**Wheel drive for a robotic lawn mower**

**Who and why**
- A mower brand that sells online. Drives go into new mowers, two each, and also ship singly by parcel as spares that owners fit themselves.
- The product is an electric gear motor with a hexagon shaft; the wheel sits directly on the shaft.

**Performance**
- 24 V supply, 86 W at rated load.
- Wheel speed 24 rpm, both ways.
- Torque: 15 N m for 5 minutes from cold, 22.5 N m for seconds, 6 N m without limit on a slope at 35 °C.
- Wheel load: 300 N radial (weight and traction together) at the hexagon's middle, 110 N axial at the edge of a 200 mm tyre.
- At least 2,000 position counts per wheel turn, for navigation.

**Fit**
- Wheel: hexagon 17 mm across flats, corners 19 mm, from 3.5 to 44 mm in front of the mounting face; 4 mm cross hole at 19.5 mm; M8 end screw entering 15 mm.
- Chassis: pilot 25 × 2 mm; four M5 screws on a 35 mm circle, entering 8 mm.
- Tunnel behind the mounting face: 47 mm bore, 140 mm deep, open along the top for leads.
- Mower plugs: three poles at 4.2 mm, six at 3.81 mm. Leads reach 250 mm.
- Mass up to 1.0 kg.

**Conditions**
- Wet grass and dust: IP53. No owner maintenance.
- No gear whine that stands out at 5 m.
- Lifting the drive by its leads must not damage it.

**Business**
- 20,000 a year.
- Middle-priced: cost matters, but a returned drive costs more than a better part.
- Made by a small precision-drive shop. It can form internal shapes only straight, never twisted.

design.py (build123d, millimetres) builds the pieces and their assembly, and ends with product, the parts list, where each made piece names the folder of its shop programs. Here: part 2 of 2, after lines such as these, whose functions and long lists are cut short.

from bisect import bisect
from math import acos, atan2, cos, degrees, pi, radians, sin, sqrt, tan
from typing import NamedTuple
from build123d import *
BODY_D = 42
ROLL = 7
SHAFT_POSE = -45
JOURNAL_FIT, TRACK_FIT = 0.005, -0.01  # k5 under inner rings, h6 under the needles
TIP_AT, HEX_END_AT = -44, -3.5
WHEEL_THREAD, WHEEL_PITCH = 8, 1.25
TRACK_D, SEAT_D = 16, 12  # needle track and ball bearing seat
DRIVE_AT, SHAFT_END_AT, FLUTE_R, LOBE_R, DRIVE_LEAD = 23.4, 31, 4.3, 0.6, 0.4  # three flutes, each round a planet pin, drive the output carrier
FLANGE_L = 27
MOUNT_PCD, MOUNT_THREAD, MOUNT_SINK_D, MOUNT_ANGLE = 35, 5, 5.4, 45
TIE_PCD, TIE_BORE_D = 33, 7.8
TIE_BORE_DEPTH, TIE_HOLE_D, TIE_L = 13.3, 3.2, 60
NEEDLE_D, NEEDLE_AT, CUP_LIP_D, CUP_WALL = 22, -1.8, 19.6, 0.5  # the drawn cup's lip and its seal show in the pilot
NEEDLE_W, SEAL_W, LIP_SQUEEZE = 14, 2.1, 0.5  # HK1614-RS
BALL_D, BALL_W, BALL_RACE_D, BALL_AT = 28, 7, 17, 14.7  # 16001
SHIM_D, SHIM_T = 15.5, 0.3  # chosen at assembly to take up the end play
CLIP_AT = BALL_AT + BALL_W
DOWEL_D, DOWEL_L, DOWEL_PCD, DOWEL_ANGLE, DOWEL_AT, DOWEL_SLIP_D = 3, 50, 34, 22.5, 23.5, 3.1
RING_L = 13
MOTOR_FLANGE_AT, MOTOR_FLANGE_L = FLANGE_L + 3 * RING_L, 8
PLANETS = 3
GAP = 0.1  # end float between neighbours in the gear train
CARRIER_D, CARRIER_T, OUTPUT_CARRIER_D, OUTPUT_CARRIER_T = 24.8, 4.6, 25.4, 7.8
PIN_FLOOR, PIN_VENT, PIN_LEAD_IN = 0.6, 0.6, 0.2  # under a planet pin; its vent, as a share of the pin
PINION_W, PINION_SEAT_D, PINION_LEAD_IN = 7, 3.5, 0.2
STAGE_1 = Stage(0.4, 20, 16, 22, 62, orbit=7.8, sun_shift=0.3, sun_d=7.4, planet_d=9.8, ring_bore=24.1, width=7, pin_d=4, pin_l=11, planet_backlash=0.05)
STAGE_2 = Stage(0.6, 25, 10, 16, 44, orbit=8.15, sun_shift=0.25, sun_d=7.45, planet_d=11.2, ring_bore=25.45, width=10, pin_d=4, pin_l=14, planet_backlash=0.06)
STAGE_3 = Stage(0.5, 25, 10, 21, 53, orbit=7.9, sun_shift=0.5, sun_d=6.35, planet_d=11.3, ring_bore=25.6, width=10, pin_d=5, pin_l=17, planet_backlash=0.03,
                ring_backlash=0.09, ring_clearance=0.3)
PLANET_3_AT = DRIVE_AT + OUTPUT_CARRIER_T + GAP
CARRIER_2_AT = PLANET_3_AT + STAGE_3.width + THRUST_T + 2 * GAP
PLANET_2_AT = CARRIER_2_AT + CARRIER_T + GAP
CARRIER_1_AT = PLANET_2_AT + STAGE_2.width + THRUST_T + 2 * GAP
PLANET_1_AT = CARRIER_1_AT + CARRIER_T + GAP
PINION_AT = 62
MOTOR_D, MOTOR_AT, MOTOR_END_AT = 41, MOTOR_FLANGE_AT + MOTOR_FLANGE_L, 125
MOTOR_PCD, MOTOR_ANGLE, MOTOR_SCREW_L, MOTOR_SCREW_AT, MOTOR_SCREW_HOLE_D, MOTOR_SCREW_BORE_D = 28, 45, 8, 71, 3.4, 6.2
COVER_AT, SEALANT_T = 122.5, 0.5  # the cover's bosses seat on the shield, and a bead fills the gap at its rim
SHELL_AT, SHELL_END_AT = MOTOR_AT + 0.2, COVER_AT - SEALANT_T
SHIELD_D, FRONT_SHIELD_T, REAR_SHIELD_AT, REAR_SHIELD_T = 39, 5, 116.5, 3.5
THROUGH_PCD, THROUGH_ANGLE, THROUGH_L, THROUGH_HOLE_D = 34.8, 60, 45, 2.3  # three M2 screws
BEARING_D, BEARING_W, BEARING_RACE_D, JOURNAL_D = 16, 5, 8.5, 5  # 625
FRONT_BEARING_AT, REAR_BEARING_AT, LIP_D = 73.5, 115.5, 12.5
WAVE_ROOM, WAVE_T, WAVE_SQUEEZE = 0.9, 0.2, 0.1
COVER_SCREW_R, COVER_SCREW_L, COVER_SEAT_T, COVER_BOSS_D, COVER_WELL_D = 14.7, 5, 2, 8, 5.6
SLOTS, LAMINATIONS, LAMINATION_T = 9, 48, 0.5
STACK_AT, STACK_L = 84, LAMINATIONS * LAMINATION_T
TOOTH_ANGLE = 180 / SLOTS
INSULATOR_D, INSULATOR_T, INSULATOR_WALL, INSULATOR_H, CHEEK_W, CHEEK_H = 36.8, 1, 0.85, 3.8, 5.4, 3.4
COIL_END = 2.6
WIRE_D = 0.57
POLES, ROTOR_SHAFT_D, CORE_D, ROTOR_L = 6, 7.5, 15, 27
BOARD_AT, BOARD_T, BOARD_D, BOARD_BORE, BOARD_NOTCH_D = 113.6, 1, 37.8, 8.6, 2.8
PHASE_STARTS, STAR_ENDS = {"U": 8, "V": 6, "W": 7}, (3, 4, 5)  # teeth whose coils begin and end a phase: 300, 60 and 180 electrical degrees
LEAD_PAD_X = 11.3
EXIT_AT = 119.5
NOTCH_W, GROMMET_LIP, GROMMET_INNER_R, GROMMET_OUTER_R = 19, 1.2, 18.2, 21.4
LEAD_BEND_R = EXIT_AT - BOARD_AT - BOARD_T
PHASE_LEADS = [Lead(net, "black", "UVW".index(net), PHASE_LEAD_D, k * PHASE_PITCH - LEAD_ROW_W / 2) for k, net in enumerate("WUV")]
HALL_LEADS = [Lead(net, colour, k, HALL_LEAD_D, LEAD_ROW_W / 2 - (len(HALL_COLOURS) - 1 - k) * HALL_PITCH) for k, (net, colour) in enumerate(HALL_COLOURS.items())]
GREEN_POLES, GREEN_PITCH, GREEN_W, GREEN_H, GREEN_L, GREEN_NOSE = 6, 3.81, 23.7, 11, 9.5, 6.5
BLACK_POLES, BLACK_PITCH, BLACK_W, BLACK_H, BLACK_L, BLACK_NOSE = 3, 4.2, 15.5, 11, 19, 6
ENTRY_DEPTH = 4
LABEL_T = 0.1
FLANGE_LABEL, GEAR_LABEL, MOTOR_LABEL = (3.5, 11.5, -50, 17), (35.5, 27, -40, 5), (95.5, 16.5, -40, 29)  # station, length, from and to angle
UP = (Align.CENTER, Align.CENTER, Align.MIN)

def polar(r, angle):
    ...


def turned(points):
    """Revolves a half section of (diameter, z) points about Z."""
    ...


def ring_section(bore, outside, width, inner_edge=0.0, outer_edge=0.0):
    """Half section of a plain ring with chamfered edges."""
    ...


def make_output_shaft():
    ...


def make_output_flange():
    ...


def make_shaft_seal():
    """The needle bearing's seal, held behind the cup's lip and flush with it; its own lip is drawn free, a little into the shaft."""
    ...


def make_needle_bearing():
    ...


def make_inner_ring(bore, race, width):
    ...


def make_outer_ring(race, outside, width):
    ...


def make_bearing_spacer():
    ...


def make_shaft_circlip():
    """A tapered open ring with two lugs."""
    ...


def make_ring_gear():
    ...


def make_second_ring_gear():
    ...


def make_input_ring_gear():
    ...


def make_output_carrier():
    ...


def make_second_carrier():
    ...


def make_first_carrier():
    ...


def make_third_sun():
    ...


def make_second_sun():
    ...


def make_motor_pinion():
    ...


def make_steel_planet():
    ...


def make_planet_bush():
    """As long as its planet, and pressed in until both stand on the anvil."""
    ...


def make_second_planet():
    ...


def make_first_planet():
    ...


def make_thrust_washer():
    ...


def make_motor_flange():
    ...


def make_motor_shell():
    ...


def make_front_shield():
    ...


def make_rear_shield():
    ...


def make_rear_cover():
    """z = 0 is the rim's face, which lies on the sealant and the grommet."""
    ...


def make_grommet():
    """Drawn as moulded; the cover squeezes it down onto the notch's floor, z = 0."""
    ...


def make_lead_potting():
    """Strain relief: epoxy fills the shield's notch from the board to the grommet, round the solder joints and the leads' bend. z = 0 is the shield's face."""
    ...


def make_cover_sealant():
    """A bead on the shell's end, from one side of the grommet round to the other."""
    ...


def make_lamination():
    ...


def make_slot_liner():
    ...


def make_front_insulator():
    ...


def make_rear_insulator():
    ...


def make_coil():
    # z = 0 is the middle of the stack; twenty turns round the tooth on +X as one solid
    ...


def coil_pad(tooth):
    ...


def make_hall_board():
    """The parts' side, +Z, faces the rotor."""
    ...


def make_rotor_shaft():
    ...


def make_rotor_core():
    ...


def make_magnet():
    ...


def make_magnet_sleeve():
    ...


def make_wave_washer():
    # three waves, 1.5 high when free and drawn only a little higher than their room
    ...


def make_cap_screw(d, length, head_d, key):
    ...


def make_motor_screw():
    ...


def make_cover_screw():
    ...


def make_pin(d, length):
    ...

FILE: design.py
def make_green_plug():
    """Wires enter at z = 0; the poles lie along X and the clamp screws face +Y."""
    with BuildPart() as plug:
        Box(GREEN_W, GREEN_H, GREEN_L, align=UP)
        chamfer(plug.edges().filter_by(Axis.X).group_by(Axis.Y)[-1], 1.2)
        with BuildSketch(Plane.XY.offset(GREEN_L)):
            with Locations((0, -2)), GridLocations(GREEN_PITCH, 0, GREEN_POLES, 1):
                RectangleRounded(GREEN_PITCH - 0.5, 5, 0.8)
            with Locations((0, 2.2)):
                Rectangle(GREEN_W - 2 * GREEN_PITCH, 0.8)
        extrude(amount=GREEN_NOSE)
        with BuildSketch(Plane.XY.offset(GREEN_L + GREEN_NOSE)):
            with Locations((0, -2)), GridLocations(GREEN_PITCH, 0, GREEN_POLES, 1):
                Rectangle(1.2, 1.2)
        extrude(amount=1 - GREEN_NOSE, mode=Mode.SUBTRACT)
        with BuildSketch():
            with Locations((0, -2)), GridLocations(GREEN_PITCH, 0, GREEN_POLES, 1):
                Rectangle(2.8, 3.4)
        extrude(amount=ENTRY_DEPTH + 3, mode=Mode.SUBTRACT)
        with BuildSketch(Plane.XZ.offset(-GREEN_H / 2)):
            with Locations((0, ENTRY_DEPTH + 1.5)), GridLocations(GREEN_PITCH, 0, GREEN_POLES, 1):
                Circle(1.4)
        extrude(amount=GREEN_H / 2 + 1, mode=Mode.SUBTRACT)
    return plug.part


def make_green_terminal():
    """A clamp cage with its slotted screw."""
    with BuildPart() as terminal:
        with Locations((0, -2, ENTRY_DEPTH)):
            Box(2.8, 3.4, 3, align=UP)
        with BuildSketch(Plane.XZ.offset(1)):
            with Locations((0, ENTRY_DEPTH + 1.5)):
                Circle(1.3)
        extrude(amount=-GREEN_H / 2)
        with Locations((0, GREEN_H / 2 - 1, ENTRY_DEPTH + 1.5)):
            Box(0.5, 1.2, 3, mode=Mode.SUBTRACT)
    return terminal.part


def make_black_plug():
    """Wires enter at z = 0; the latch is on +X."""
    with BuildPart() as plug:
        with BuildSketch():
            RectangleRounded(BLACK_W, BLACK_H, 4)
        extrude(amount=BLACK_L)
        fillet(plug.edges().group_by(Axis.Z)[0], 1)
        with BuildSketch(Plane.XY.offset(BLACK_L)):
            with GridLocations(BLACK_PITCH, 0, BLACK_POLES, 1):
                RectangleRounded(3.6, 3.8, 0.6)
                Rectangle(1.8, 1.8, mode=Mode.SUBTRACT)
        extrude(amount=BLACK_NOSE)
        with BuildSketch(Plane.XZ):
            side = BLACK_W / 2
            Polygon((side - 0.5, 12), (side + 0.8, 12), (side + 0.8, 8), (side + 1.7, 8), (side + 1.7, 23), (side + 0.4, 24), (side - 0.4, 22), (side + 0.8, 22),
                    (side + 0.8, 14), (side - 0.5, 14), align=None)
        extrude(amount=1.5, both=True)
        with BuildSketch():
            with GridLocations(BLACK_PITCH, 0, BLACK_POLES, 1):
                Rectangle(3.2, 3.2)
        extrude(amount=BLACK_L - 1, mode=Mode.SUBTRACT)
    return plug.part


def make_black_terminal():
    with BuildPart() as terminal:
        with Locations((0, 0, ENTRY_DEPTH)):
            Box(3.2, 3.2, BLACK_L - 1 - ENTRY_DEPTH, align=UP)
    return terminal.part


def make_label(on_d, label):
    """A blank self-adhesive label, wrapped round the housing."""
    _, length, start, end = label
    with BuildPart() as film:
        with BuildSketch(Plane.XZ.rotated((0, 0, start))):
            with Locations((on_d / 2, 0)):
                Rectangle(LABEL_T, length, align=(Align.MIN, Align.MIN))
        revolve(axis=Axis.Z, revolution_arc=end - start)
        fillet(film.edges().filter_by(lambda e: e.length < 2 * LABEL_T), 1.5)
    return film.part


# ---------------------------------------------------------------- places

AXIS = Plane((0, 0, BODY_D / 2), x_dir=(sin(radians(ROLL)), 0, cos(radians(ROLL))), z_dir=(0, 1, 0)).location
FLIP = Rot(180, 0, 0)
FRONT, REAR = [0, -1, 0], [0, 1, 0]


def sun_pose(s, carrier_pose):
    """A planet with an even number of teeth turns a tooth, not a space, toward its sun."""
    return carrier_pose * s.ratio + (1 - s.planet % 2) * 180 / s.sun


CARRIER_3_POSE = SHAFT_POSE
CARRIER_2_POSE = sun_pose(STAGE_3, CARRIER_3_POSE)
CARRIER_1_POSE = sun_pose(STAGE_2, CARRIER_2_POSE)
ROTOR_POSE = sun_pose(STAGE_1, CARRIER_1_POSE)

GREEN_PLUG_TILT = 52
GREEN_PLUG_Z = GREEN_W / 2 * sin(radians(GREEN_PLUG_TILT)) + GREEN_H / 2 * cos(radians(GREEN_PLUG_TILT))
GREEN_PLUG = Plane((38.5, 142, GREEN_PLUG_Z), x_dir=(-cos(radians(GREEN_PLUG_TILT)), 0, -sin(radians(GREEN_PLUG_TILT))), z_dir=(0, 1, 0)).location
BLACK_PLUG = Plane((27.5, 104, BLACK_H / 2), x_dir=(1, 0.2, 0), z_dir=(-0.2, 1, 0)).location


def at(station, angle=0.0, r=0.0):
    return AXIS * Rot(0, 0, angle) * Pos(r, 0, station)


def round_axis(station, r, count, start=0.0):
    return [at(station, start + 360 * k / count, r) for k in range(count)]


def planet_places(s, station, pose):
    """Each planet is turned so that it meshes with the fixed ring."""
    return [at(station, a, s.orbit) * Rot(0, 0, -a * s.ring / s.planet) for a in (pose + 360 * k / PLANETS for k in range(PLANETS))]


def spot(place, x=0.0, y=0.0, z=0.0):
    return (place * Pos(x, y, z)).position


def way(place, x, y, z):
    return (spot(place, x, y, z) - place.position).normalized()


# ---------------------------------------------------------------- harness

# The loose sleeves lie flattened. Rows: x, y, z, width, thickness, and the width's angle from level.
SLEEVE_WALL, SLEEVE_SECTIONS = 0.3, 73
HALL_SLEEVE = [(-11, 62, 43, 7, 6, -30), (-16, 50, 39, 8, 5, -40), (-20, 38, 34.5, 8, 5, -55), (-22.5, 22, 29, 8, 5, -70), (-24, 8, 24, 7.5, 5, -80),
               (-24, -3, 17.5, 6.5, 5, -75), (-20.5, -11, 8.5, 6.5, 5, -80), (-11.5, -18.5, 3.3, 6.5, 5, -85), (-1, -20, 5.2, 6.5, 5, -90), (8, -19, 8.3, 8, 5, -80),
               (16, -14.5, 9.5, 7, 5.5, -85), (21.5, -6.5, 12, 9, 5, -70), (24.5, 7, 14, 9.5, 5, -60), (24.5, 29, 14.5, 9.5, 5, -55), (27, 56, 15, 9.5, 5, -50),
               (31, 82, 16, 9.5, 5, -50), (35, 103, 17, 9, 5, -55), (38.5, 127, 15.5, 8.5, 6, -60)]
PHASE_SLEEVE = [(-2.5, 111, 48, 6.5, 5.5, -20), (-9, 97, 43, 7, 5, -30), (-18, 82, 36.5, 7.5, 5, -50), (-22.5, 66, 29, 8, 5, -70), (-24, 45, 21, 8, 5, -90),
                (-23, 24, 13.5, 8, 5, -100), (-21, 6, 6.3, 7, 5, -80), (-14.8, -6, 4, 6.5, 5, -40), (-5, -13, 2.8, 6, 5, -10), (5, -13.5, 2.6, 6, 5, -10),
                (12.5, -7, 2.6, 6, 5, -10), (20.5, 0.5, 2.9, 6, 5, -10), (29, 5, 3.2, 8.5, 5, -25), (35.5, 15, 3.7, 10, 5, -35), (39.5, 32, 3.8, 9.5, 5, -40),
                (42, 54, 3.8, 9, 5, -40), (39.5, 78, 3.7, 8.5, 5, -40), (33.5, 94, 4.5, 8, 5.5, -35)]


def sleeve_sections(rows):
    """Evenly spaced planes along a sleeve, each with its width and thickness."""
    path = Edge.make_spline([Vector(row[:3]) for row in rows])
    marks = [path.param_at_point(row[:3]) for row in rows[1:-1]]
    marks, out = [0, *marks, 1], []
    for u in (k / (SLEEVE_SECTIONS - 1) for k in range(SLEEVE_SECTIONS)):
        i = min(bisect(marks, u), len(rows) - 1)
        share = (u - marks[i - 1]) / (marks[i] - marks[i - 1])
        width, thickness, angle = (a + (b - a) * share for a, b in zip(rows[i - 1][3:], rows[i][3:]))
        heading = path % u
        level = heading.cross(Vector(0, 0, 1)).normalized()
        out.append((Plane(path @ u, x_dir=level * cos(radians(angle)) + level.cross(heading) * sin(radians(angle)), z_dir=heading), width, thickness))
    return out


def make_sleeve(rows):
    sections = sleeve_sections(rows)
    outer, inner = ([plane * Wire(Edge.make_ellipse(w / 2 - wall, t / 2 - wall)) for plane, w, t in sections] for wall in (0, SLEEVE_WALL))
    with BuildPart() as sleeve:
        add(Solid(Shell([*Shell.make_loft(outer).faces(), *Shell.make_loft(inner).faces(), Face(outer[0], [inner[0]]), Face(outer[-1], [inner[-1]])])).fix())
    return sleeve.part


def in_sleeve(rows, r, angle):
    """The run of one lead that lies r from the sleeve's middle."""
    return [(plane.from_local_coords((*polar(r, angle), 0)), plane.z_dir) for plane, _, _ in sleeve_sections(rows)[::2]]


def cable(d, finish, points):
    return {"d": d, "finish": finish, "through": [["frame", [round(v, 2) for v in p], [round(v, 3) for v in heading]] for p, heading in points]}


def lead(wire, sleeve, plug, poles, pole_y):
    """From its pad on the board, through the potting and the grommet, over the motor and along a sleeve to its terminal."""
    y, wall = wire.y, sqrt(GROMMET_OUTER_R ** 2 - wire.y ** 2)
    bend = [(spot(AXIS, LEAD_PAD_X + LEAD_BEND_R * (1 - c), y, EXIT_AT - LEAD_BEND_R * (1 - s)), way(AXIS, s, 0, c)) for c, s in (polar(1, a) for a in (0, 45, 90))]
    outside = [(spot(AXIS, wall, y, EXIT_AT), way(AXIS, 1, 0, 0)), (spot(AXIS, wall + 6, y, EXIT_AT - 6), way(AXIS, 0, 0, -1))]
    return cable(wire.d, f"{wire.colour} plastic", bend + outside + sleeve + [(spot(plug, poles[wire.pole], pole_y, z), way(plug, 0, 0, 1)) for z in (-1, ENTRY_DEPTH)])


def coil_tail(tooth):
    """A phase's start or end, from its coil to its pad."""
    return cable(WIRE_D, "copper", [(spot(AXIS, *coil_pad(tooth), z), way(AXIS, 0, 0, 1)) for z in (STACK_AT + STACK_L + INSULATOR_T + COIL_END, BOARD_AT)])


def jumper(tooth, r):
    """The wire from one coil of a phase on to the next, three teeth further, over the front end turns."""
    face = STACK_AT - INSULATOR_T - COIL_END
    places = [at(face - lift, TOOTH_ANGLE * (2 * tooth + 1) + turn, r) for turn, lift in ((3, 0.2), (20, 0.6), (60, 0.6), (100, 0.6), (117, 0.2))]
    return cable(WIRE_D, "copper", [(place.position, way(place, 0, 1, 0)) for place in places])


def names(piece, count, first=1):
    return [f"{piece}-{k}" for k in range(first, first + count)]


def put(copies, side, travel, **more):
    return {"put": [copies] if isinstance(copies, str) else copies, "from": side, "travel": travel, **more}


def carrier_group(name, plate, sun_copy, pins):
    steps = [{"put": [plate]}, put(pins, REAR, 20)] + ([put(sun_copy, FRONT, 10)] if sun_copy else [])
    return {"group": name, "steps": steps}


def hinge(name, on, moves, place):
    return {"name": name, "type": "hinge", "on": on, "moves": moves, "at": list(place.position), "axis": REAR}


if __name__ == "__main__":
    thrust, lamination, liner, coil, magnet = make_thrust_washer(), make_lamination(), make_slot_liner(), make_coil(), make_magnet()
    steel_planet, bush, second_planet, first_planet = make_steel_planet(), make_planet_bush(), make_second_planet(), make_first_planet()
    pin_3, pin_2, pin_1, dowel = *(make_pin(s.pin_d, s.pin_l) for s in (STAGE_3, STAGE_2, STAGE_1)), make_pin(DOWEL_D, DOWEL_L)
    tie_screw, through_screw = make_cap_screw(3, TIE_L, 5.5, 2.5), make_cap_screw(2, THROUGH_L, 3.8, 1.5)
    motor_screw, cover_screw = make_motor_screw(), make_cover_screw()
    rotor_inner, rotor_outer = make_inner_ring(JOURNAL_D, BEARING_RACE_D, BEARING_W), make_outer_ring(BEARING_RACE_D, BEARING_D, BEARING_W)
    green_terminal, black_terminal = make_green_terminal(), make_black_terminal()
    green_poles = [(k - (GREEN_POLES - 1) / 2) * GREEN_PITCH for k in range(GREEN_POLES)]
    black_poles = [(k - (BLACK_POLES - 1) / 2) * BLACK_PITCH for k in range(BLACK_POLES)]
    planets_3, planets_2, planets_1 = (planet_places(*row) for row in ((STAGE_3, PLANET_3_AT, CARRIER_3_POSE), (STAGE_2, PLANET_2_AT, CARRIER_2_POSE), (STAGE_1, PLANET_1_AT, CARRIER_1_POSE)))
    shield_back = REAR_SHIELD_AT + REAR_SHIELD_T

    assembly = Compound(children=[
        at(0) * make_output_flange(),  # Output flange-1
        at(0, SHAFT_POSE) * make_output_shaft(),  # Output shaft-1
        at(NEEDLE_AT) * make_shaft_seal(),  # Shaft seal-1
        at(NEEDLE_AT) * make_needle_bearing(),  # Needle bearing-1
        at(BALL_AT) * make_outer_ring(BALL_RACE_D, BALL_D, BALL_W),  # Output bearing 2RS outer ring-1
        at(BALL_AT) * make_inner_ring(SEAT_D, BALL_RACE_D, BALL_W),  # Output bearing 2RS inner ring-1
        at(CLIP_AT) * make_bearing_spacer(),  # Bearing spacer-1
        at(CLIP_AT) * turned(ring_section(SEAT_D + 0.1, SHIM_D, SHIM_T)),  # Shim-1
        at(CLIP_AT + SHIM_T, 180) * make_shaft_circlip(),  # Shaft circlip-1
        at(DRIVE_AT, CARRIER_3_POSE) * make_output_carrier(),  # Output carrier-1
        *[p * pin_3 for p in round_axis(DRIVE_AT + PIN_FLOOR, STAGE_3.orbit, PLANETS, CARRIER_3_POSE)],  # Third planet pin
        *[p * steel_planet for p in planets_3],  # Steel planet
        *[p * bush for p in planets_3],  # Planet bush
        at(CARRIER_2_AT, CARRIER_2_POSE) * make_second_carrier(),  # Second carrier-1
        at(CARRIER_2_AT, CARRIER_2_POSE) * make_third_sun(),  # Third sun gear-1
        *[p * pin_2 for p in round_axis(CARRIER_2_AT + PIN_FLOOR, STAGE_2.orbit, PLANETS, CARRIER_2_POSE)],  # Second planet pin
        *[p * second_planet for p in planets_2],  # Second planet
        at(CARRIER_1_AT, CARRIER_1_POSE) * make_first_carrier(),  # First carrier-1
        at(CARRIER_1_AT, CARRIER_1_POSE) * make_second_sun(),  # Second sun gear-1
        *[p * pin_1 for p in round_axis(CARRIER_1_AT + PIN_FLOOR, STAGE_1.orbit, PLANETS, CARRIER_1_POSE)],  # First planet pin
        *[p * first_planet for p in planets_1],  # First planet
        *[at(station + GAP) * thrust for station in (PLANET_3_AT + STAGE_3.width, PLANET_2_AT + STAGE_2.width, PLANET_1_AT + STAGE_1.width)],  # Thrust washer
        at(FLANGE_L) * make_ring_gear(),  # Ring gear-1
        at(FLANGE_L + RING_L) * make_second_ring_gear(),  # Second ring gear-1
        at(FLANGE_L + 2 * RING_L) * make_input_ring_gear(),  # Input ring gear-1
        at(MOTOR_FLANGE_AT) * make_motor_flange(),  # Motor flange-1
        *[p * dowel for p in round_axis(DOWEL_AT, DOWEL_PCD / 2, 2, DOWEL_ANGLE)],  # Dowel
        *[p * FLIP * tie_screw for p in round_axis(TIE_BORE_DEPTH, TIE_PCD / 2, 4)],  # Tie screw
        *[p * FLIP * motor_screw for p in round_axis(MOTOR_SCREW_AT, MOTOR_PCD / 2, 4, MOTOR_ANGLE)],  # Motor screw
        at(SHELL_AT) * make_motor_shell(),  # Motor shell-1
        at(MOTOR_AT) * make_front_shield(),  # Front end shield-1
        at(REAR_SHIELD_AT) * make_rear_shield(),  # Rear end shield-1
        *[p * through_screw for p in round_axis(shield_back, THROUGH_PCD / 2, 3, THROUGH_ANGLE)],  # Through screw
        *[at(STACK_AT + k * LAMINATION_T) * lamination for k in range(LAMINATIONS)],  # Stator lamination
        *[p * liner for p in round_axis(STACK_AT - INSULATOR_T, 0, SLOTS)],  # Slot liner
        at(STACK_AT) * FLIP * make_front_insulator(),  # Front insulator-1
        at(STACK_AT + STACK_L) * make_rear_insulator(),  # Rear insulator-1
        *[p * coil for p in round_axis(STACK_AT + STACK_L / 2, 0, SLOTS, TOOTH_ANGLE)],  # Stator coil
        at(BOARD_AT + BOARD_T) * FLIP * make_hall_board(),  # Hall board-1
        at(PINION_AT, ROTOR_POSE) * make_rotor_shaft(),  # Rotor shaft-1
        at(PINION_AT, ROTOR_POSE) * make_motor_pinion(),  # Motor pinion-1
        at(STACK_AT, ROTOR_POSE) * make_rotor_core(),  # Rotor core-1
        *[p * magnet for p in round_axis(STACK_AT, 0, POLES, ROTOR_POSE)],  # Rotor magnet
        at(STACK_AT) * make_magnet_sleeve(),  # Magnet sleeve-1
        *[at(station) * rotor_inner for station in (FRONT_BEARING_AT, REAR_BEARING_AT)],  # Rotor bearing 2RS inner ring
        *[at(station) * rotor_outer for station in (FRONT_BEARING_AT, REAR_BEARING_AT)],  # Rotor bearing 2RS outer ring
        at(REAR_BEARING_AT + BEARING_W - WAVE_SQUEEZE / 2) * make_wave_washer(),  # Wave washer-1
        at(REAR_SHIELD_AT) * make_grommet(),  # Grommet-1
        at(REAR_SHIELD_AT) * make_lead_potting(),  # Lead potting-1
        at(SHELL_END_AT) * make_cover_sealant(),  # Cover sealant-1
        at(COVER_AT) * make_rear_cover(),  # Rear cover-1
        *[p * cover_screw for p in round_axis(shield_back + COVER_SEAT_T, COVER_SCREW_R, 2, 90)],  # Cover screw
        make_sleeve(HALL_SLEEVE),  # Hall sleeve-1
        make_sleeve(PHASE_SLEEVE),  # Phase sleeve-1
        GREEN_PLUG * make_green_plug(),  # Hall plug-1
        *[GREEN_PLUG * Pos(x, 0, 0) * green_terminal for x in green_poles],  # Hall plug terminal
        BLACK_PLUG * make_black_plug(),  # Phase plug-1
        *[BLACK_PLUG * Pos(x, 0, 0) * black_terminal for x in black_poles],  # Phase plug terminal
        at(FLANGE_LABEL[0]) * make_label(BODY_D, FLANGE_LABEL),  # Flange label-1
        at(GEAR_LABEL[0]) * make_label(BODY_D, GEAR_LABEL),  # Gearbox label-1
        at(MOTOR_LABEL[0]) * make_label(MOTOR_D, MOTOR_LABEL),  # Motor label-1
    ])

    bushes = names("Planet bush", PLANETS)
    stack, coils, liners, magnets = names("Stator lamination", LAMINATIONS), names("Stator coil", SLOTS), names("Slot liner", SLOTS), names("Rotor magnet", POLES)
    pins = {n: names(f"{word} planet pin", PLANETS) for n, word in ((3, "Third"), (2, "Second"), (1, "First"))}
    # stage, its carrier's body and joint, planets, their places, ring, sun, and the sun's joint
    train = [(3, STAGE_3, "output", names("Steel planet", PLANETS), planets_3, "Ring gear-1", "Third sun gear-1", "second carrier"),
             (2, STAGE_2, "second carrier", names("Second planet", PLANETS), planets_2, "Second ring gear-1", "Second sun gear-1", "first carrier"),
             (1, STAGE_1, "first carrier", names("First planet", PLANETS), planets_1, "Input ring gear-1", "Motor pinion-1", "rotor")]
    green, black = "pluggable screw terminal, 6 poles, 3.81 pitch, 8 A 160 V", "crimp plug with latch, 3 poles, 4.2 pitch, 9 A 600 V"
    cup, ball = "drawn cup needle bearing HK1614-RS, 16 x 22 x 14, with lip seal", "deep groove ball bearing 16001-2RS, 12 x 28 x 7"

    product = {
        "name": "Planetary gear motor with hexagon shaft, 42 mm, wheel drive of a robotic mower",
        "yearly": 20000,
        "part_of": "robotic lawn mower",
        "stands": False,
        "mounted": ["Output flange-1"],
        "pieces": {
            "Output flange": {"folder": "output_flange", "material": "aluminium 6061-T6", "finish": "aluminium"},
            "Output shaft": {"folder": "output_shaft", "material": "case-hardening steel 16MnCr5", "finish": "nickel"},
            "Ring gear": {"folder": "ring_gear", "material": "alloy steel 42CrMo4", "finish": "blackened steel"},
            "Second ring gear": {"folder": "second_ring_gear", "material": "alloy steel 42CrMo4", "finish": "blackened steel"},
            "Input ring gear": {"folder": "input_ring_gear", "material": "alloy steel 42CrMo4", "finish": "blackened steel"},
            "Motor flange": {"folder": "motor_flange", "material": "aluminium 6061-T6", "finish": "#1c1c1f black anodised"},
            "Bearing spacer": {"folder": "bearing_spacer", "material": "aluminium 6061-T6", "finish": "aluminium"},
            "Output carrier": {"folder": "output_carrier", "material": "alloy steel 42CrMo4", "finish": "steel"},
            "Second carrier": {"folder": "second_carrier", "material": "sintered steel", "finish": "steel"},
            "First carrier": {"folder": "first_carrier", "material": "sintered steel", "finish": "steel"},
            "Third sun gear": {"folder": "third_sun", "material": "case-hardening steel 16MnCr5", "finish": "steel"},
            "Second sun gear": {"folder": "second_sun", "material": "case-hardening steel 16MnCr5", "finish": "steel"},
            "Motor pinion": {"folder": "motor_pinion", "material": "case-hardening steel 16MnCr5", "finish": "steel"},
            "Steel planet": {"folder": "steel_planet", "material": "case-hardening steel 16MnCr5", "finish": "steel"},
            "Second planet": {"folder": "second_planet", "material": "PA6-GF30", "finish": "#e6dfc8 plastic"},
            "First planet": {"folder": "first_planet", "material": "acetal (POM)", "finish": "white plastic"},
            "Thrust washer": {"folder": "thrust_washer", "material": "spring steel", "finish": "steel"},
            "Motor shell": {"folder": "motor_shell", "material": "mild steel S235", "finish": "#2a2b2b paint"},
            "Front end shield": {"folder": "front_shield", "material": "aluminium A380", "finish": "aluminium"},
            "Rear end shield": {"folder": "rear_shield", "material": "aluminium A380", "finish": "aluminium"},
            "Rear cover": {"folder": "rear_cover", "material": "PA6-GF30", "finish": "#2a2b2b plastic"},
            "Grommet": {"folder": "grommet", "material": "rubber EPDM", "finish": "black rubber"},
            "Stator lamination": {"folder": "lamination", "material": "electrical steel M400-50A", "finish": "steel"},
            "Front insulator": {"folder": "front_insulator", "material": "PA6-GF30 V0", "finish": "#e6dfc8 plastic"},
            "Rear insulator": {"folder": "rear_insulator", "material": "PA6-GF30 V0", "finish": "#e6dfc8 plastic", "set": True},
            "Hall board": {"folder": "hall_board", "material": "FR4", "finish": "green plastic"},
            "Rotor shaft": {"folder": "rotor_shaft", "material": "alloy steel 42CrMo4", "finish": "steel"},
            "Rotor core": {"folder": "rotor_core", "material": "sintered steel", "finish": "steel"},
            "Magnet sleeve": {"folder": "magnet_sleeve", "material": "stainless steel 304", "finish": "stainless steel"},
            "Rotor magnet": {"bought": "NdFeB arc magnet N38SH, 19.6 x 15 x 27, 48 degrees", "material": "neodymium", "finish": "nickel", "grams": 3.4},
            "Stator coil": {"bought": "enamelled copper winding wire 0.53, 20 turns", "material": "copper", "finish": "copper", "grams": 3.1},
            "Slot liner": {"bought": "aramid slot liner paper 0.2", "material": "paper", "finish": "#efe6cf plastic", "grams": 0.1, "flexible": True},
            "Shaft seal": {"bought": cup, "material": "rubber NBR", "finish": "black rubber", "grams": 0.5},
            "Needle bearing": {"bought": cup, "material": "bearing steel 100Cr6", "finish": "steel", "grams": 12.5},
            "Planet bush": {"bought": "oil-filled sintered bronze bush 5 x 7 x 10", "material": "sintered bronze", "finish": "bronze", "grams": 1.3},
            "Output bearing 2RS outer ring": {"bought": ball, "material": "bearing steel 100Cr6", "finish": "steel", "grams": 13},
            "Output bearing 2RS inner ring": {"bought": ball, "material": "bearing steel 100Cr6", "finish": "steel", "grams": 6},
            "Rotor bearing 2RS outer ring": {"bought": "BEARING 625"},
            "Rotor bearing 2RS inner ring": {"bought": "BEARING 625"},
            "Shaft circlip": {"bought": "circlip DIN 471 12 x 1", "material": "spring steel", "finish": "blackened steel", "grams": 0.5, "flexible": True},
            "Shim": {"bought": "shim washer 12 x 15.5 x 0.3", "material": "spring steel", "finish": "steel", "grams": 0.2},
            "Wave washer": {"bought": "wave spring washer for a 16 bearing seat, 1.5 free height, 20 N", "material": "spring steel", "finish": "steel", "grams": 0.1, "flexible": True},
            "Third planet pin": {"bought": "hardened and ground dowel pin 5 x 17, graded to 0.002", "material": "bearing steel 100Cr6", "finish": "steel", "grams": 2.6},
            "Second planet pin": {"bought": "hardened and ground dowel pin 4 x 14, graded to 0.002", "material": "bearing steel 100Cr6", "finish": "steel", "grams": 1.4},
            "First planet pin": {"bought": "hardened and ground dowel pin 4 x 11, graded to 0.002", "material": "bearing steel 100Cr6", "finish": "steel", "grams": 1.1},
            "Dowel": {"bought": f"ISO2338 {DOWEL_D}x{DOWEL_L}"},
            "Tie screw": {"bought": f"ISO4762 M3x{TIE_L}", "finish": "blackened steel"},
            "Motor screw": {"bought": f"ISO7380 M3x{MOTOR_SCREW_L}"},
            "Through screw": {"bought": f"ISO4762 M2x{THROUGH_L}"},
            "Cover screw": {"bought": f"ISO7045 M2.5x{COVER_SCREW_L}"},
            "Lead potting": {"bought": "thixotropic epoxy potting compound, 130 C", "material": "epoxy", "finish": "black plastic", "grams": 1},
            "Cover sealant": {"bought": "neutral-cure silicone sealant, black", "material": "silicone", "finish": "black rubber", "grams": 0.1},
            "Hall sleeve": {"bought": "soft PVC sleeving 7 x 0.3, 275 long", "material": "soft PVC", "finish": "#2b2c2e rubber", "grams": 2.4, "flexible": True},
            "Phase sleeve": {"bought": "soft PVC sleeving 7 x 0.3, 280 long", "material": "soft PVC", "finish": "#2b2c2e rubber", "grams": 2.5, "flexible": True},
            "Hall plug": {"bought": green, "material": "PA6", "finish": "#3f9a62 plastic", "grams": 2.5},
            "Hall plug terminal": {"bought": green, "material": "brass C260", "finish": "tin", "grams": 0.4},
            "Phase plug": {"bought": black, "material": "PA6", "finish": "black plastic", "grams": 1.8},
            "Phase plug terminal": {"bought": black, "material": "brass C260", "finish": "tin", "grams": 0.2},
            "Flange label": {"bought": "self-adhesive polyester label 25 x 11.5", "material": "PET", "finish": "#c9c9c7 plastic", "grams": 0.04},
            "Gearbox label": {"bought": "self-adhesive polyester label 16.5 x 27", "material": "PET", "finish": "#c9c9c7 plastic", "grams": 0.06},
            "Motor label": {"bought": "self-adhesive polyester label 25 x 16.5", "material": "PET", "finish": "#c9c9c7 plastic", "grams": 0.06},
        },
        # Bands that keep the press fits tight, and the output shaft true in its bearings (R6 for the cup, M6 for the ball bearing, h6 under the needles).
        "tolerances": {
            "Output flange": {"features": [{"at": [0, 0, NEEDLE_AT + NEEDLE_W / 2], "size": "JS6"}, {"at": [0, 0, BALL_AT + BALL_W / 2], "size": "JS6"}]},
            "Output shaft": {"features": [{"at": [(TRACK_D + TRACK_FIT) / 2, 0, NEEDLE_AT + NEEDLE_W / 2], "size": [0, -TRACK_FIT]}]},
            **{plate: {"features": [{"at": [*polar(s.orbit, 360 * k / PLANETS), thickness / 2], "size": "H6"} for k in range(PLANETS)]}
               for plate, s, thickness in (("Output carrier", STAGE_3, OUTPUT_CARRIER_T), ("Second carrier", STAGE_2, CARRIER_T), ("First carrier", STAGE_1, CARRIER_T))},
            "Rotor shaft": {"features": [{"at": [PINION_SEAT_D / 2, 0, PINION_W / 2], "size": "h5"}, {"at": [ROTOR_SHAFT_D / 2, 0, STACK_AT - PINION_AT + ROTOR_L / 2], "size": "h5"}]},
            "Motor pinion": {"features": [{"at": [0, 0, PINION_W / 2], "size": "H5"}]},
            "Rotor core": {"features": [{"at": [0, 0, ROTOR_L / 2], "size": "H6"}]},
        },
        "bodies": {
            "frame": ["Output flange-1"],
            "output": ["Output shaft-1", "Output bearing 2RS inner ring-1", "Shim-1", "Shaft circlip-1", "Output carrier-1", *pins[3]],
            "second carrier": ["Second carrier-1", "Third sun gear-1", *pins[2]],
            "first carrier": ["First carrier-1", "Second sun gear-1", *pins[1]],
            "rotor": ["Rotor shaft-1", "Motor pinion-1", "Rotor core-1", *magnets, "Magnet sleeve-1", *names("Rotor bearing 2RS inner ring", 2)],
            **{f"planet {n}{letter}": [copy] + [lining] * (n == 3) for n, _, _, planets, *_ in train for letter, copy, lining in zip("abc", planets, bushes)},
        },

        "joins": [
            ["Needle bearing-1", "Output flange-1", "press"], ["Output bearing 2RS outer ring-1", "Output flange-1", "press"],
            ["Output bearing 2RS inner ring-1", "Output shaft-1", "press"], ["Output carrier-1", "Output shaft-1", "press"],
            ["Shaft circlip-1", "Output shaft-1", "snap"], *[[lining, planet, "press"] for lining, planet in zip(bushes, train[0][3])],
            *[[pin, "Output flange-1", "press"] for pin in names("Dowel", 2)],
            *[[pin, plate, "press"] for n, plate in ((3, "Output carrier-1"), (2, "Second carrier-1"), (1, "First carrier-1")) for pin in pins[n]],
            ["Third sun gear-1", "Second carrier-1", "press"], ["Second sun gear-1", "First carrier-1", "press"],
            *[[piece, "Rotor shaft-1", "press"] for piece in ("Motor pinion-1", "Rotor core-1", *names("Rotor bearing 2RS inner ring", 2))],
            *[[piece, "Rotor core-1", "glue"] for piece in magnets], *[["Magnet sleeve-1", piece, "glue"] for piece in magnets],
            ["Rotor bearing 2RS outer ring-1", "Front end shield-1", "press"],  # the rear one slides in its seat under the wave washer
            *[[a, b, "glue"] for a, b in zip(stack, stack[1:])], *[[piece, "Motor shell-1", "glue"] for piece in stack],
            ["Front insulator-1", stack[0], "glue"], ["Rear insulator-1", stack[-1], "glue"],
            *[[piece, "Rear insulator-1", "tie"] for piece in coils], *[[a, b, "glue"] for a, b in zip(liners, coils)],
            ["Rear insulator-1", "Hall board-1", "stake"], ["Lead potting-1", "Rear end shield-1", "glue"], ["Lead potting-1", "Hall board-1", "glue"],
            ["Cover sealant-1", "Motor shell-1", "glue"],  # it also sticks to the cover, which the screws hold
            # Medium-strength thread locker against the mower's shaking; the screws still come out with a key
            *[[screw, tapped, "glue"] for piece, count, tapped in (("Tie screw", 4, "Motor flange-1"), ("Motor screw", 4, "Front end shield-1"),
                                                                  ("Through screw", 3, "Front end shield-1"), ("Cover screw", 2, "Rear end shield-1")) for screw in names(piece, count)],
            # The two sleeves are loose but captive on their leads, between grommet and plug, and have no join
            ["Flange label-1", "Output flange-1", "glue"], ["Gearbox label-1", "Second ring gear-1", "glue"], ["Motor label-1", "Motor shell-1", "glue"],
        ],
        "joints": [
            hinge("output", "frame", "output", at(BALL_AT + BALL_W / 2)),
            hinge("second carrier", "frame", "second carrier", at(CARRIER_2_AT + CARRIER_T / 2)),
            hinge("first carrier", "frame", "first carrier", at(CARRIER_1_AT + CARRIER_T / 2)),
            hinge("rotor", "frame", "rotor", at(FRONT_BEARING_AT + BEARING_W / 2)),
            *[hinge(f"planet {n}{letter}", on, f"planet {n}{letter}", place * Pos(0, 0, s.width / 2)) for n, s, on, _, places, *_ in train for letter, place in zip("abc", places)],
        ],
        "couples": [
            couple for n, s, on, planets, _, ring_copy, sun_copy, sun_joint in train for couple in (
                *[{"follows": f"planet {n}{letter}", "drive": on, "ratio": -s.ring / s.planet, "between": [copy, ring_copy]} for letter, copy in zip("abc", planets)],
                {"follows": sun_joint, "drive": on, "ratio": s.ratio, "between": [sun_copy, planets[0]]})
        ],
        # 0.13 N m at 3.6 A and 4,000 rpm, through 165.8 to 1 at 70%; the mower limits the current to 5.4 A.
        # Duty: the rated 15 N m for 5 minutes at a time (S2), the peak for seconds at a blocked wheel, 6 N m (mowing on a 30 degree slope) without a limit.
        # The mower turns the current down when the board's thermistor reads 90 C, and stops at 105 C.
        "drives": [{"joint": "output", "by": ["Stator coil-1", "Rotor core-1"], "rated": 15, "peak": 22.5, "speed": 144, "brake": False}],
        "tools": [{"on": "Output shaft-1", "at": list(at((TIP_AT + HEX_END_AT) / 2).position), "payload_kg": 30}],
        # Motor rail: 24 V from the mower's three-phase bridge, 3.6 A rated, 5.4 A peak; phase plug (poles U, V, W), three 0.5 mm2 leads, board, coils, star point.
        # Sensor rail: 5 V, 25 mA from the mower's controller; Hall plug, six 0.14 mm2 leads. Poles 1 to 6: +5 V red, ground black,
        # Hall A yellow, Hall B green, Hall C blue, and brown for the 10 k thermistor, which the controller reads across a resistor to ground.
        # There is no brake. Fuse and current limit are the mower's; its stop button and its lift and tilt sensors switch the bridge off.
        "cables": [
            *[lead(wire, in_sleeve(PHASE_SLEEVE, 0.95, 120 * k), BLACK_PLUG, black_poles, 0) for k, wire in enumerate(PHASE_LEADS)],
            *[lead(wire, in_sleeve(HALL_SLEEVE, 1.35, turn), GREEN_PLUG, green_poles, -2) for wire, turn in zip(HALL_LEADS, (280, 40, 340, 220, 160, 100))],
            *[coil_tail(tooth) for tooth in (*PHASE_STARTS.values(), *STAR_ENDS)],
            *[jumper(tooth + step, r) for tooth, r in zip(sorted(PHASE_STARTS.values()), (12.4, 13.4, 14.4)) for step in (0, 3)],
        ],
        # Teeth, pins and the needle bearing are greased as they go in, and the leads are soldered to the board and drawn through the grommet first
        "order": [
            {"put": ["Output flange-1"]},
            put(["Needle bearing-1", "Shaft seal-1"], FRONT, 20),
            put(["Output bearing 2RS outer ring-1", "Output bearing 2RS inner ring-1"], REAR, 20), put("Bearing spacer-1", REAR, 14),
            put("Output shaft-1", FRONT, 38), put("Shim-1", REAR, 14), put("Shaft circlip-1", REAR, 14),
            carrier_group("output stage", "Output carrier-1", None, pins[3]), put("@output stage", REAR, 12),
            put(names("Dowel", 2), REAR, 10),
            put("Ring gear-1", REAR, 50),
            *[step for planet, lining in zip(train[0][3], bushes) for step in (
                {"group": f"bushed {planet}", "steps": [{"put": [planet]}, put(lining, REAR, 12)]}, put(f"@bushed {planet}", REAR, 46))],
            put("Thrust washer-1", REAR, 36),
            carrier_group("second stage", "Second carrier-1", "Third sun gear-1", pins[2]), put("@second stage", REAR, 46),
            put("Second ring gear-1", REAR, 36), put(train[1][3], REAR, 30), put("Thrust washer-2", REAR, 20),
            carrier_group("first stage", "First carrier-1", "Second sun gear-1", pins[1]), put("@first stage", REAR, 30),
            put("Input ring gear-1", REAR, 24), put(train[2][3], REAR, 14), put("Thrust washer-3", REAR, 8),
            {"group": "motor", "steps": [
                {"put": ["Motor shell-1"]},
                {"group": "stator", "steps": [
                    {"put": [stack[0]]}, *[put(sheet, REAR, 3) for sheet in stack[1:]],
                    put("Front insulator-1", FRONT, 5), put("Rear insulator-1", REAR, 5), put(liners, REAR, 34),
                    {"put": coils, "in_place": "wound"}, put("Hall board-1", REAR, 8)]},
                put("@stator", REAR, 46),
                {"group": "rotor", "steps": [
                    {"put": ["Rotor shaft-1"]}, put("Rotor core-1", REAR, 40), put(magnets, REAR, 40), put("Magnet sleeve-1", REAR, 40),
                    {"group": "front shield", "steps": [{"put": ["Front end shield-1"]}, put(["Rotor bearing 2RS outer ring-1", "Rotor bearing 2RS inner ring-1"], REAR, 8)]},
                    put("@front shield", FRONT, 22), put("Motor pinion-1", FRONT, 10)]},  # pressed on while the shaft's rear end stands on the anvil
                put("@rotor", FRONT, 50),
                put(["Rotor bearing 2RS outer ring-2", "Rotor bearing 2RS inner ring-2"], REAR, 10), put("Wave washer-1", REAR, 5), put("Rear end shield-1", REAR, 10),
                put(names("Through screw", 3), REAR, 50), put("Grommet-1", REAR, 8),
                {"put": ["Lead potting-1"], "in_place": "poured"}, {"put": ["Cover sealant-1"], "in_place": "poured"},
                put("Rear cover-1", REAR, 6), put(names("Cover screw", 2), REAR, 10),
                put("Motor flange-1", FRONT, 18), put(names("Motor screw", 4), FRONT, 22)]},
            put("@motor", REAR, 14),
            put(names("Tie screw", 4), FRONT, 78),
            put(["Flange label-1", "Gearbox label-1", "Motor label-1"], [0, 0, 1], 10),
            {"put": ["Phase sleeve-1"], "in_place": "threaded"}, put(["Phase plug-1", *names("Phase plug terminal", BLACK_POLES)], [1, 0, 0], 20),
            {"put": ["Hall sleeve-1"], "in_place": "threaded"}, put(["Hall plug-1", *names("Hall plug terminal", GREEN_POLES)], REAR, 20),
        ],
        "show": [{"move": {"output": 420}, "seconds": 3.5}, {"move": {"output": 240}, "seconds": 1.5}, {"move": {"output": 360}, "seconds": 1}],
        "carries": [{"on": ["Output shaft-1"], "newtons": 300}],
        "spec": {
            "grams": 900,
            "volts": 24, "watts": 86, "ip": 53,
            "loads": [{"joint": "output", "newton_metres": 15}, {"on": "Output shaft-1", "newtons": 110, "way": REAR, "at": list(at(TIP_AT).position)}],
            "mates": [["Output flange-1", f"PCD {MOUNT_PCD}"], ["Output shaft-1", f"M{WHEEL_THREAD}"]],
        },
    }
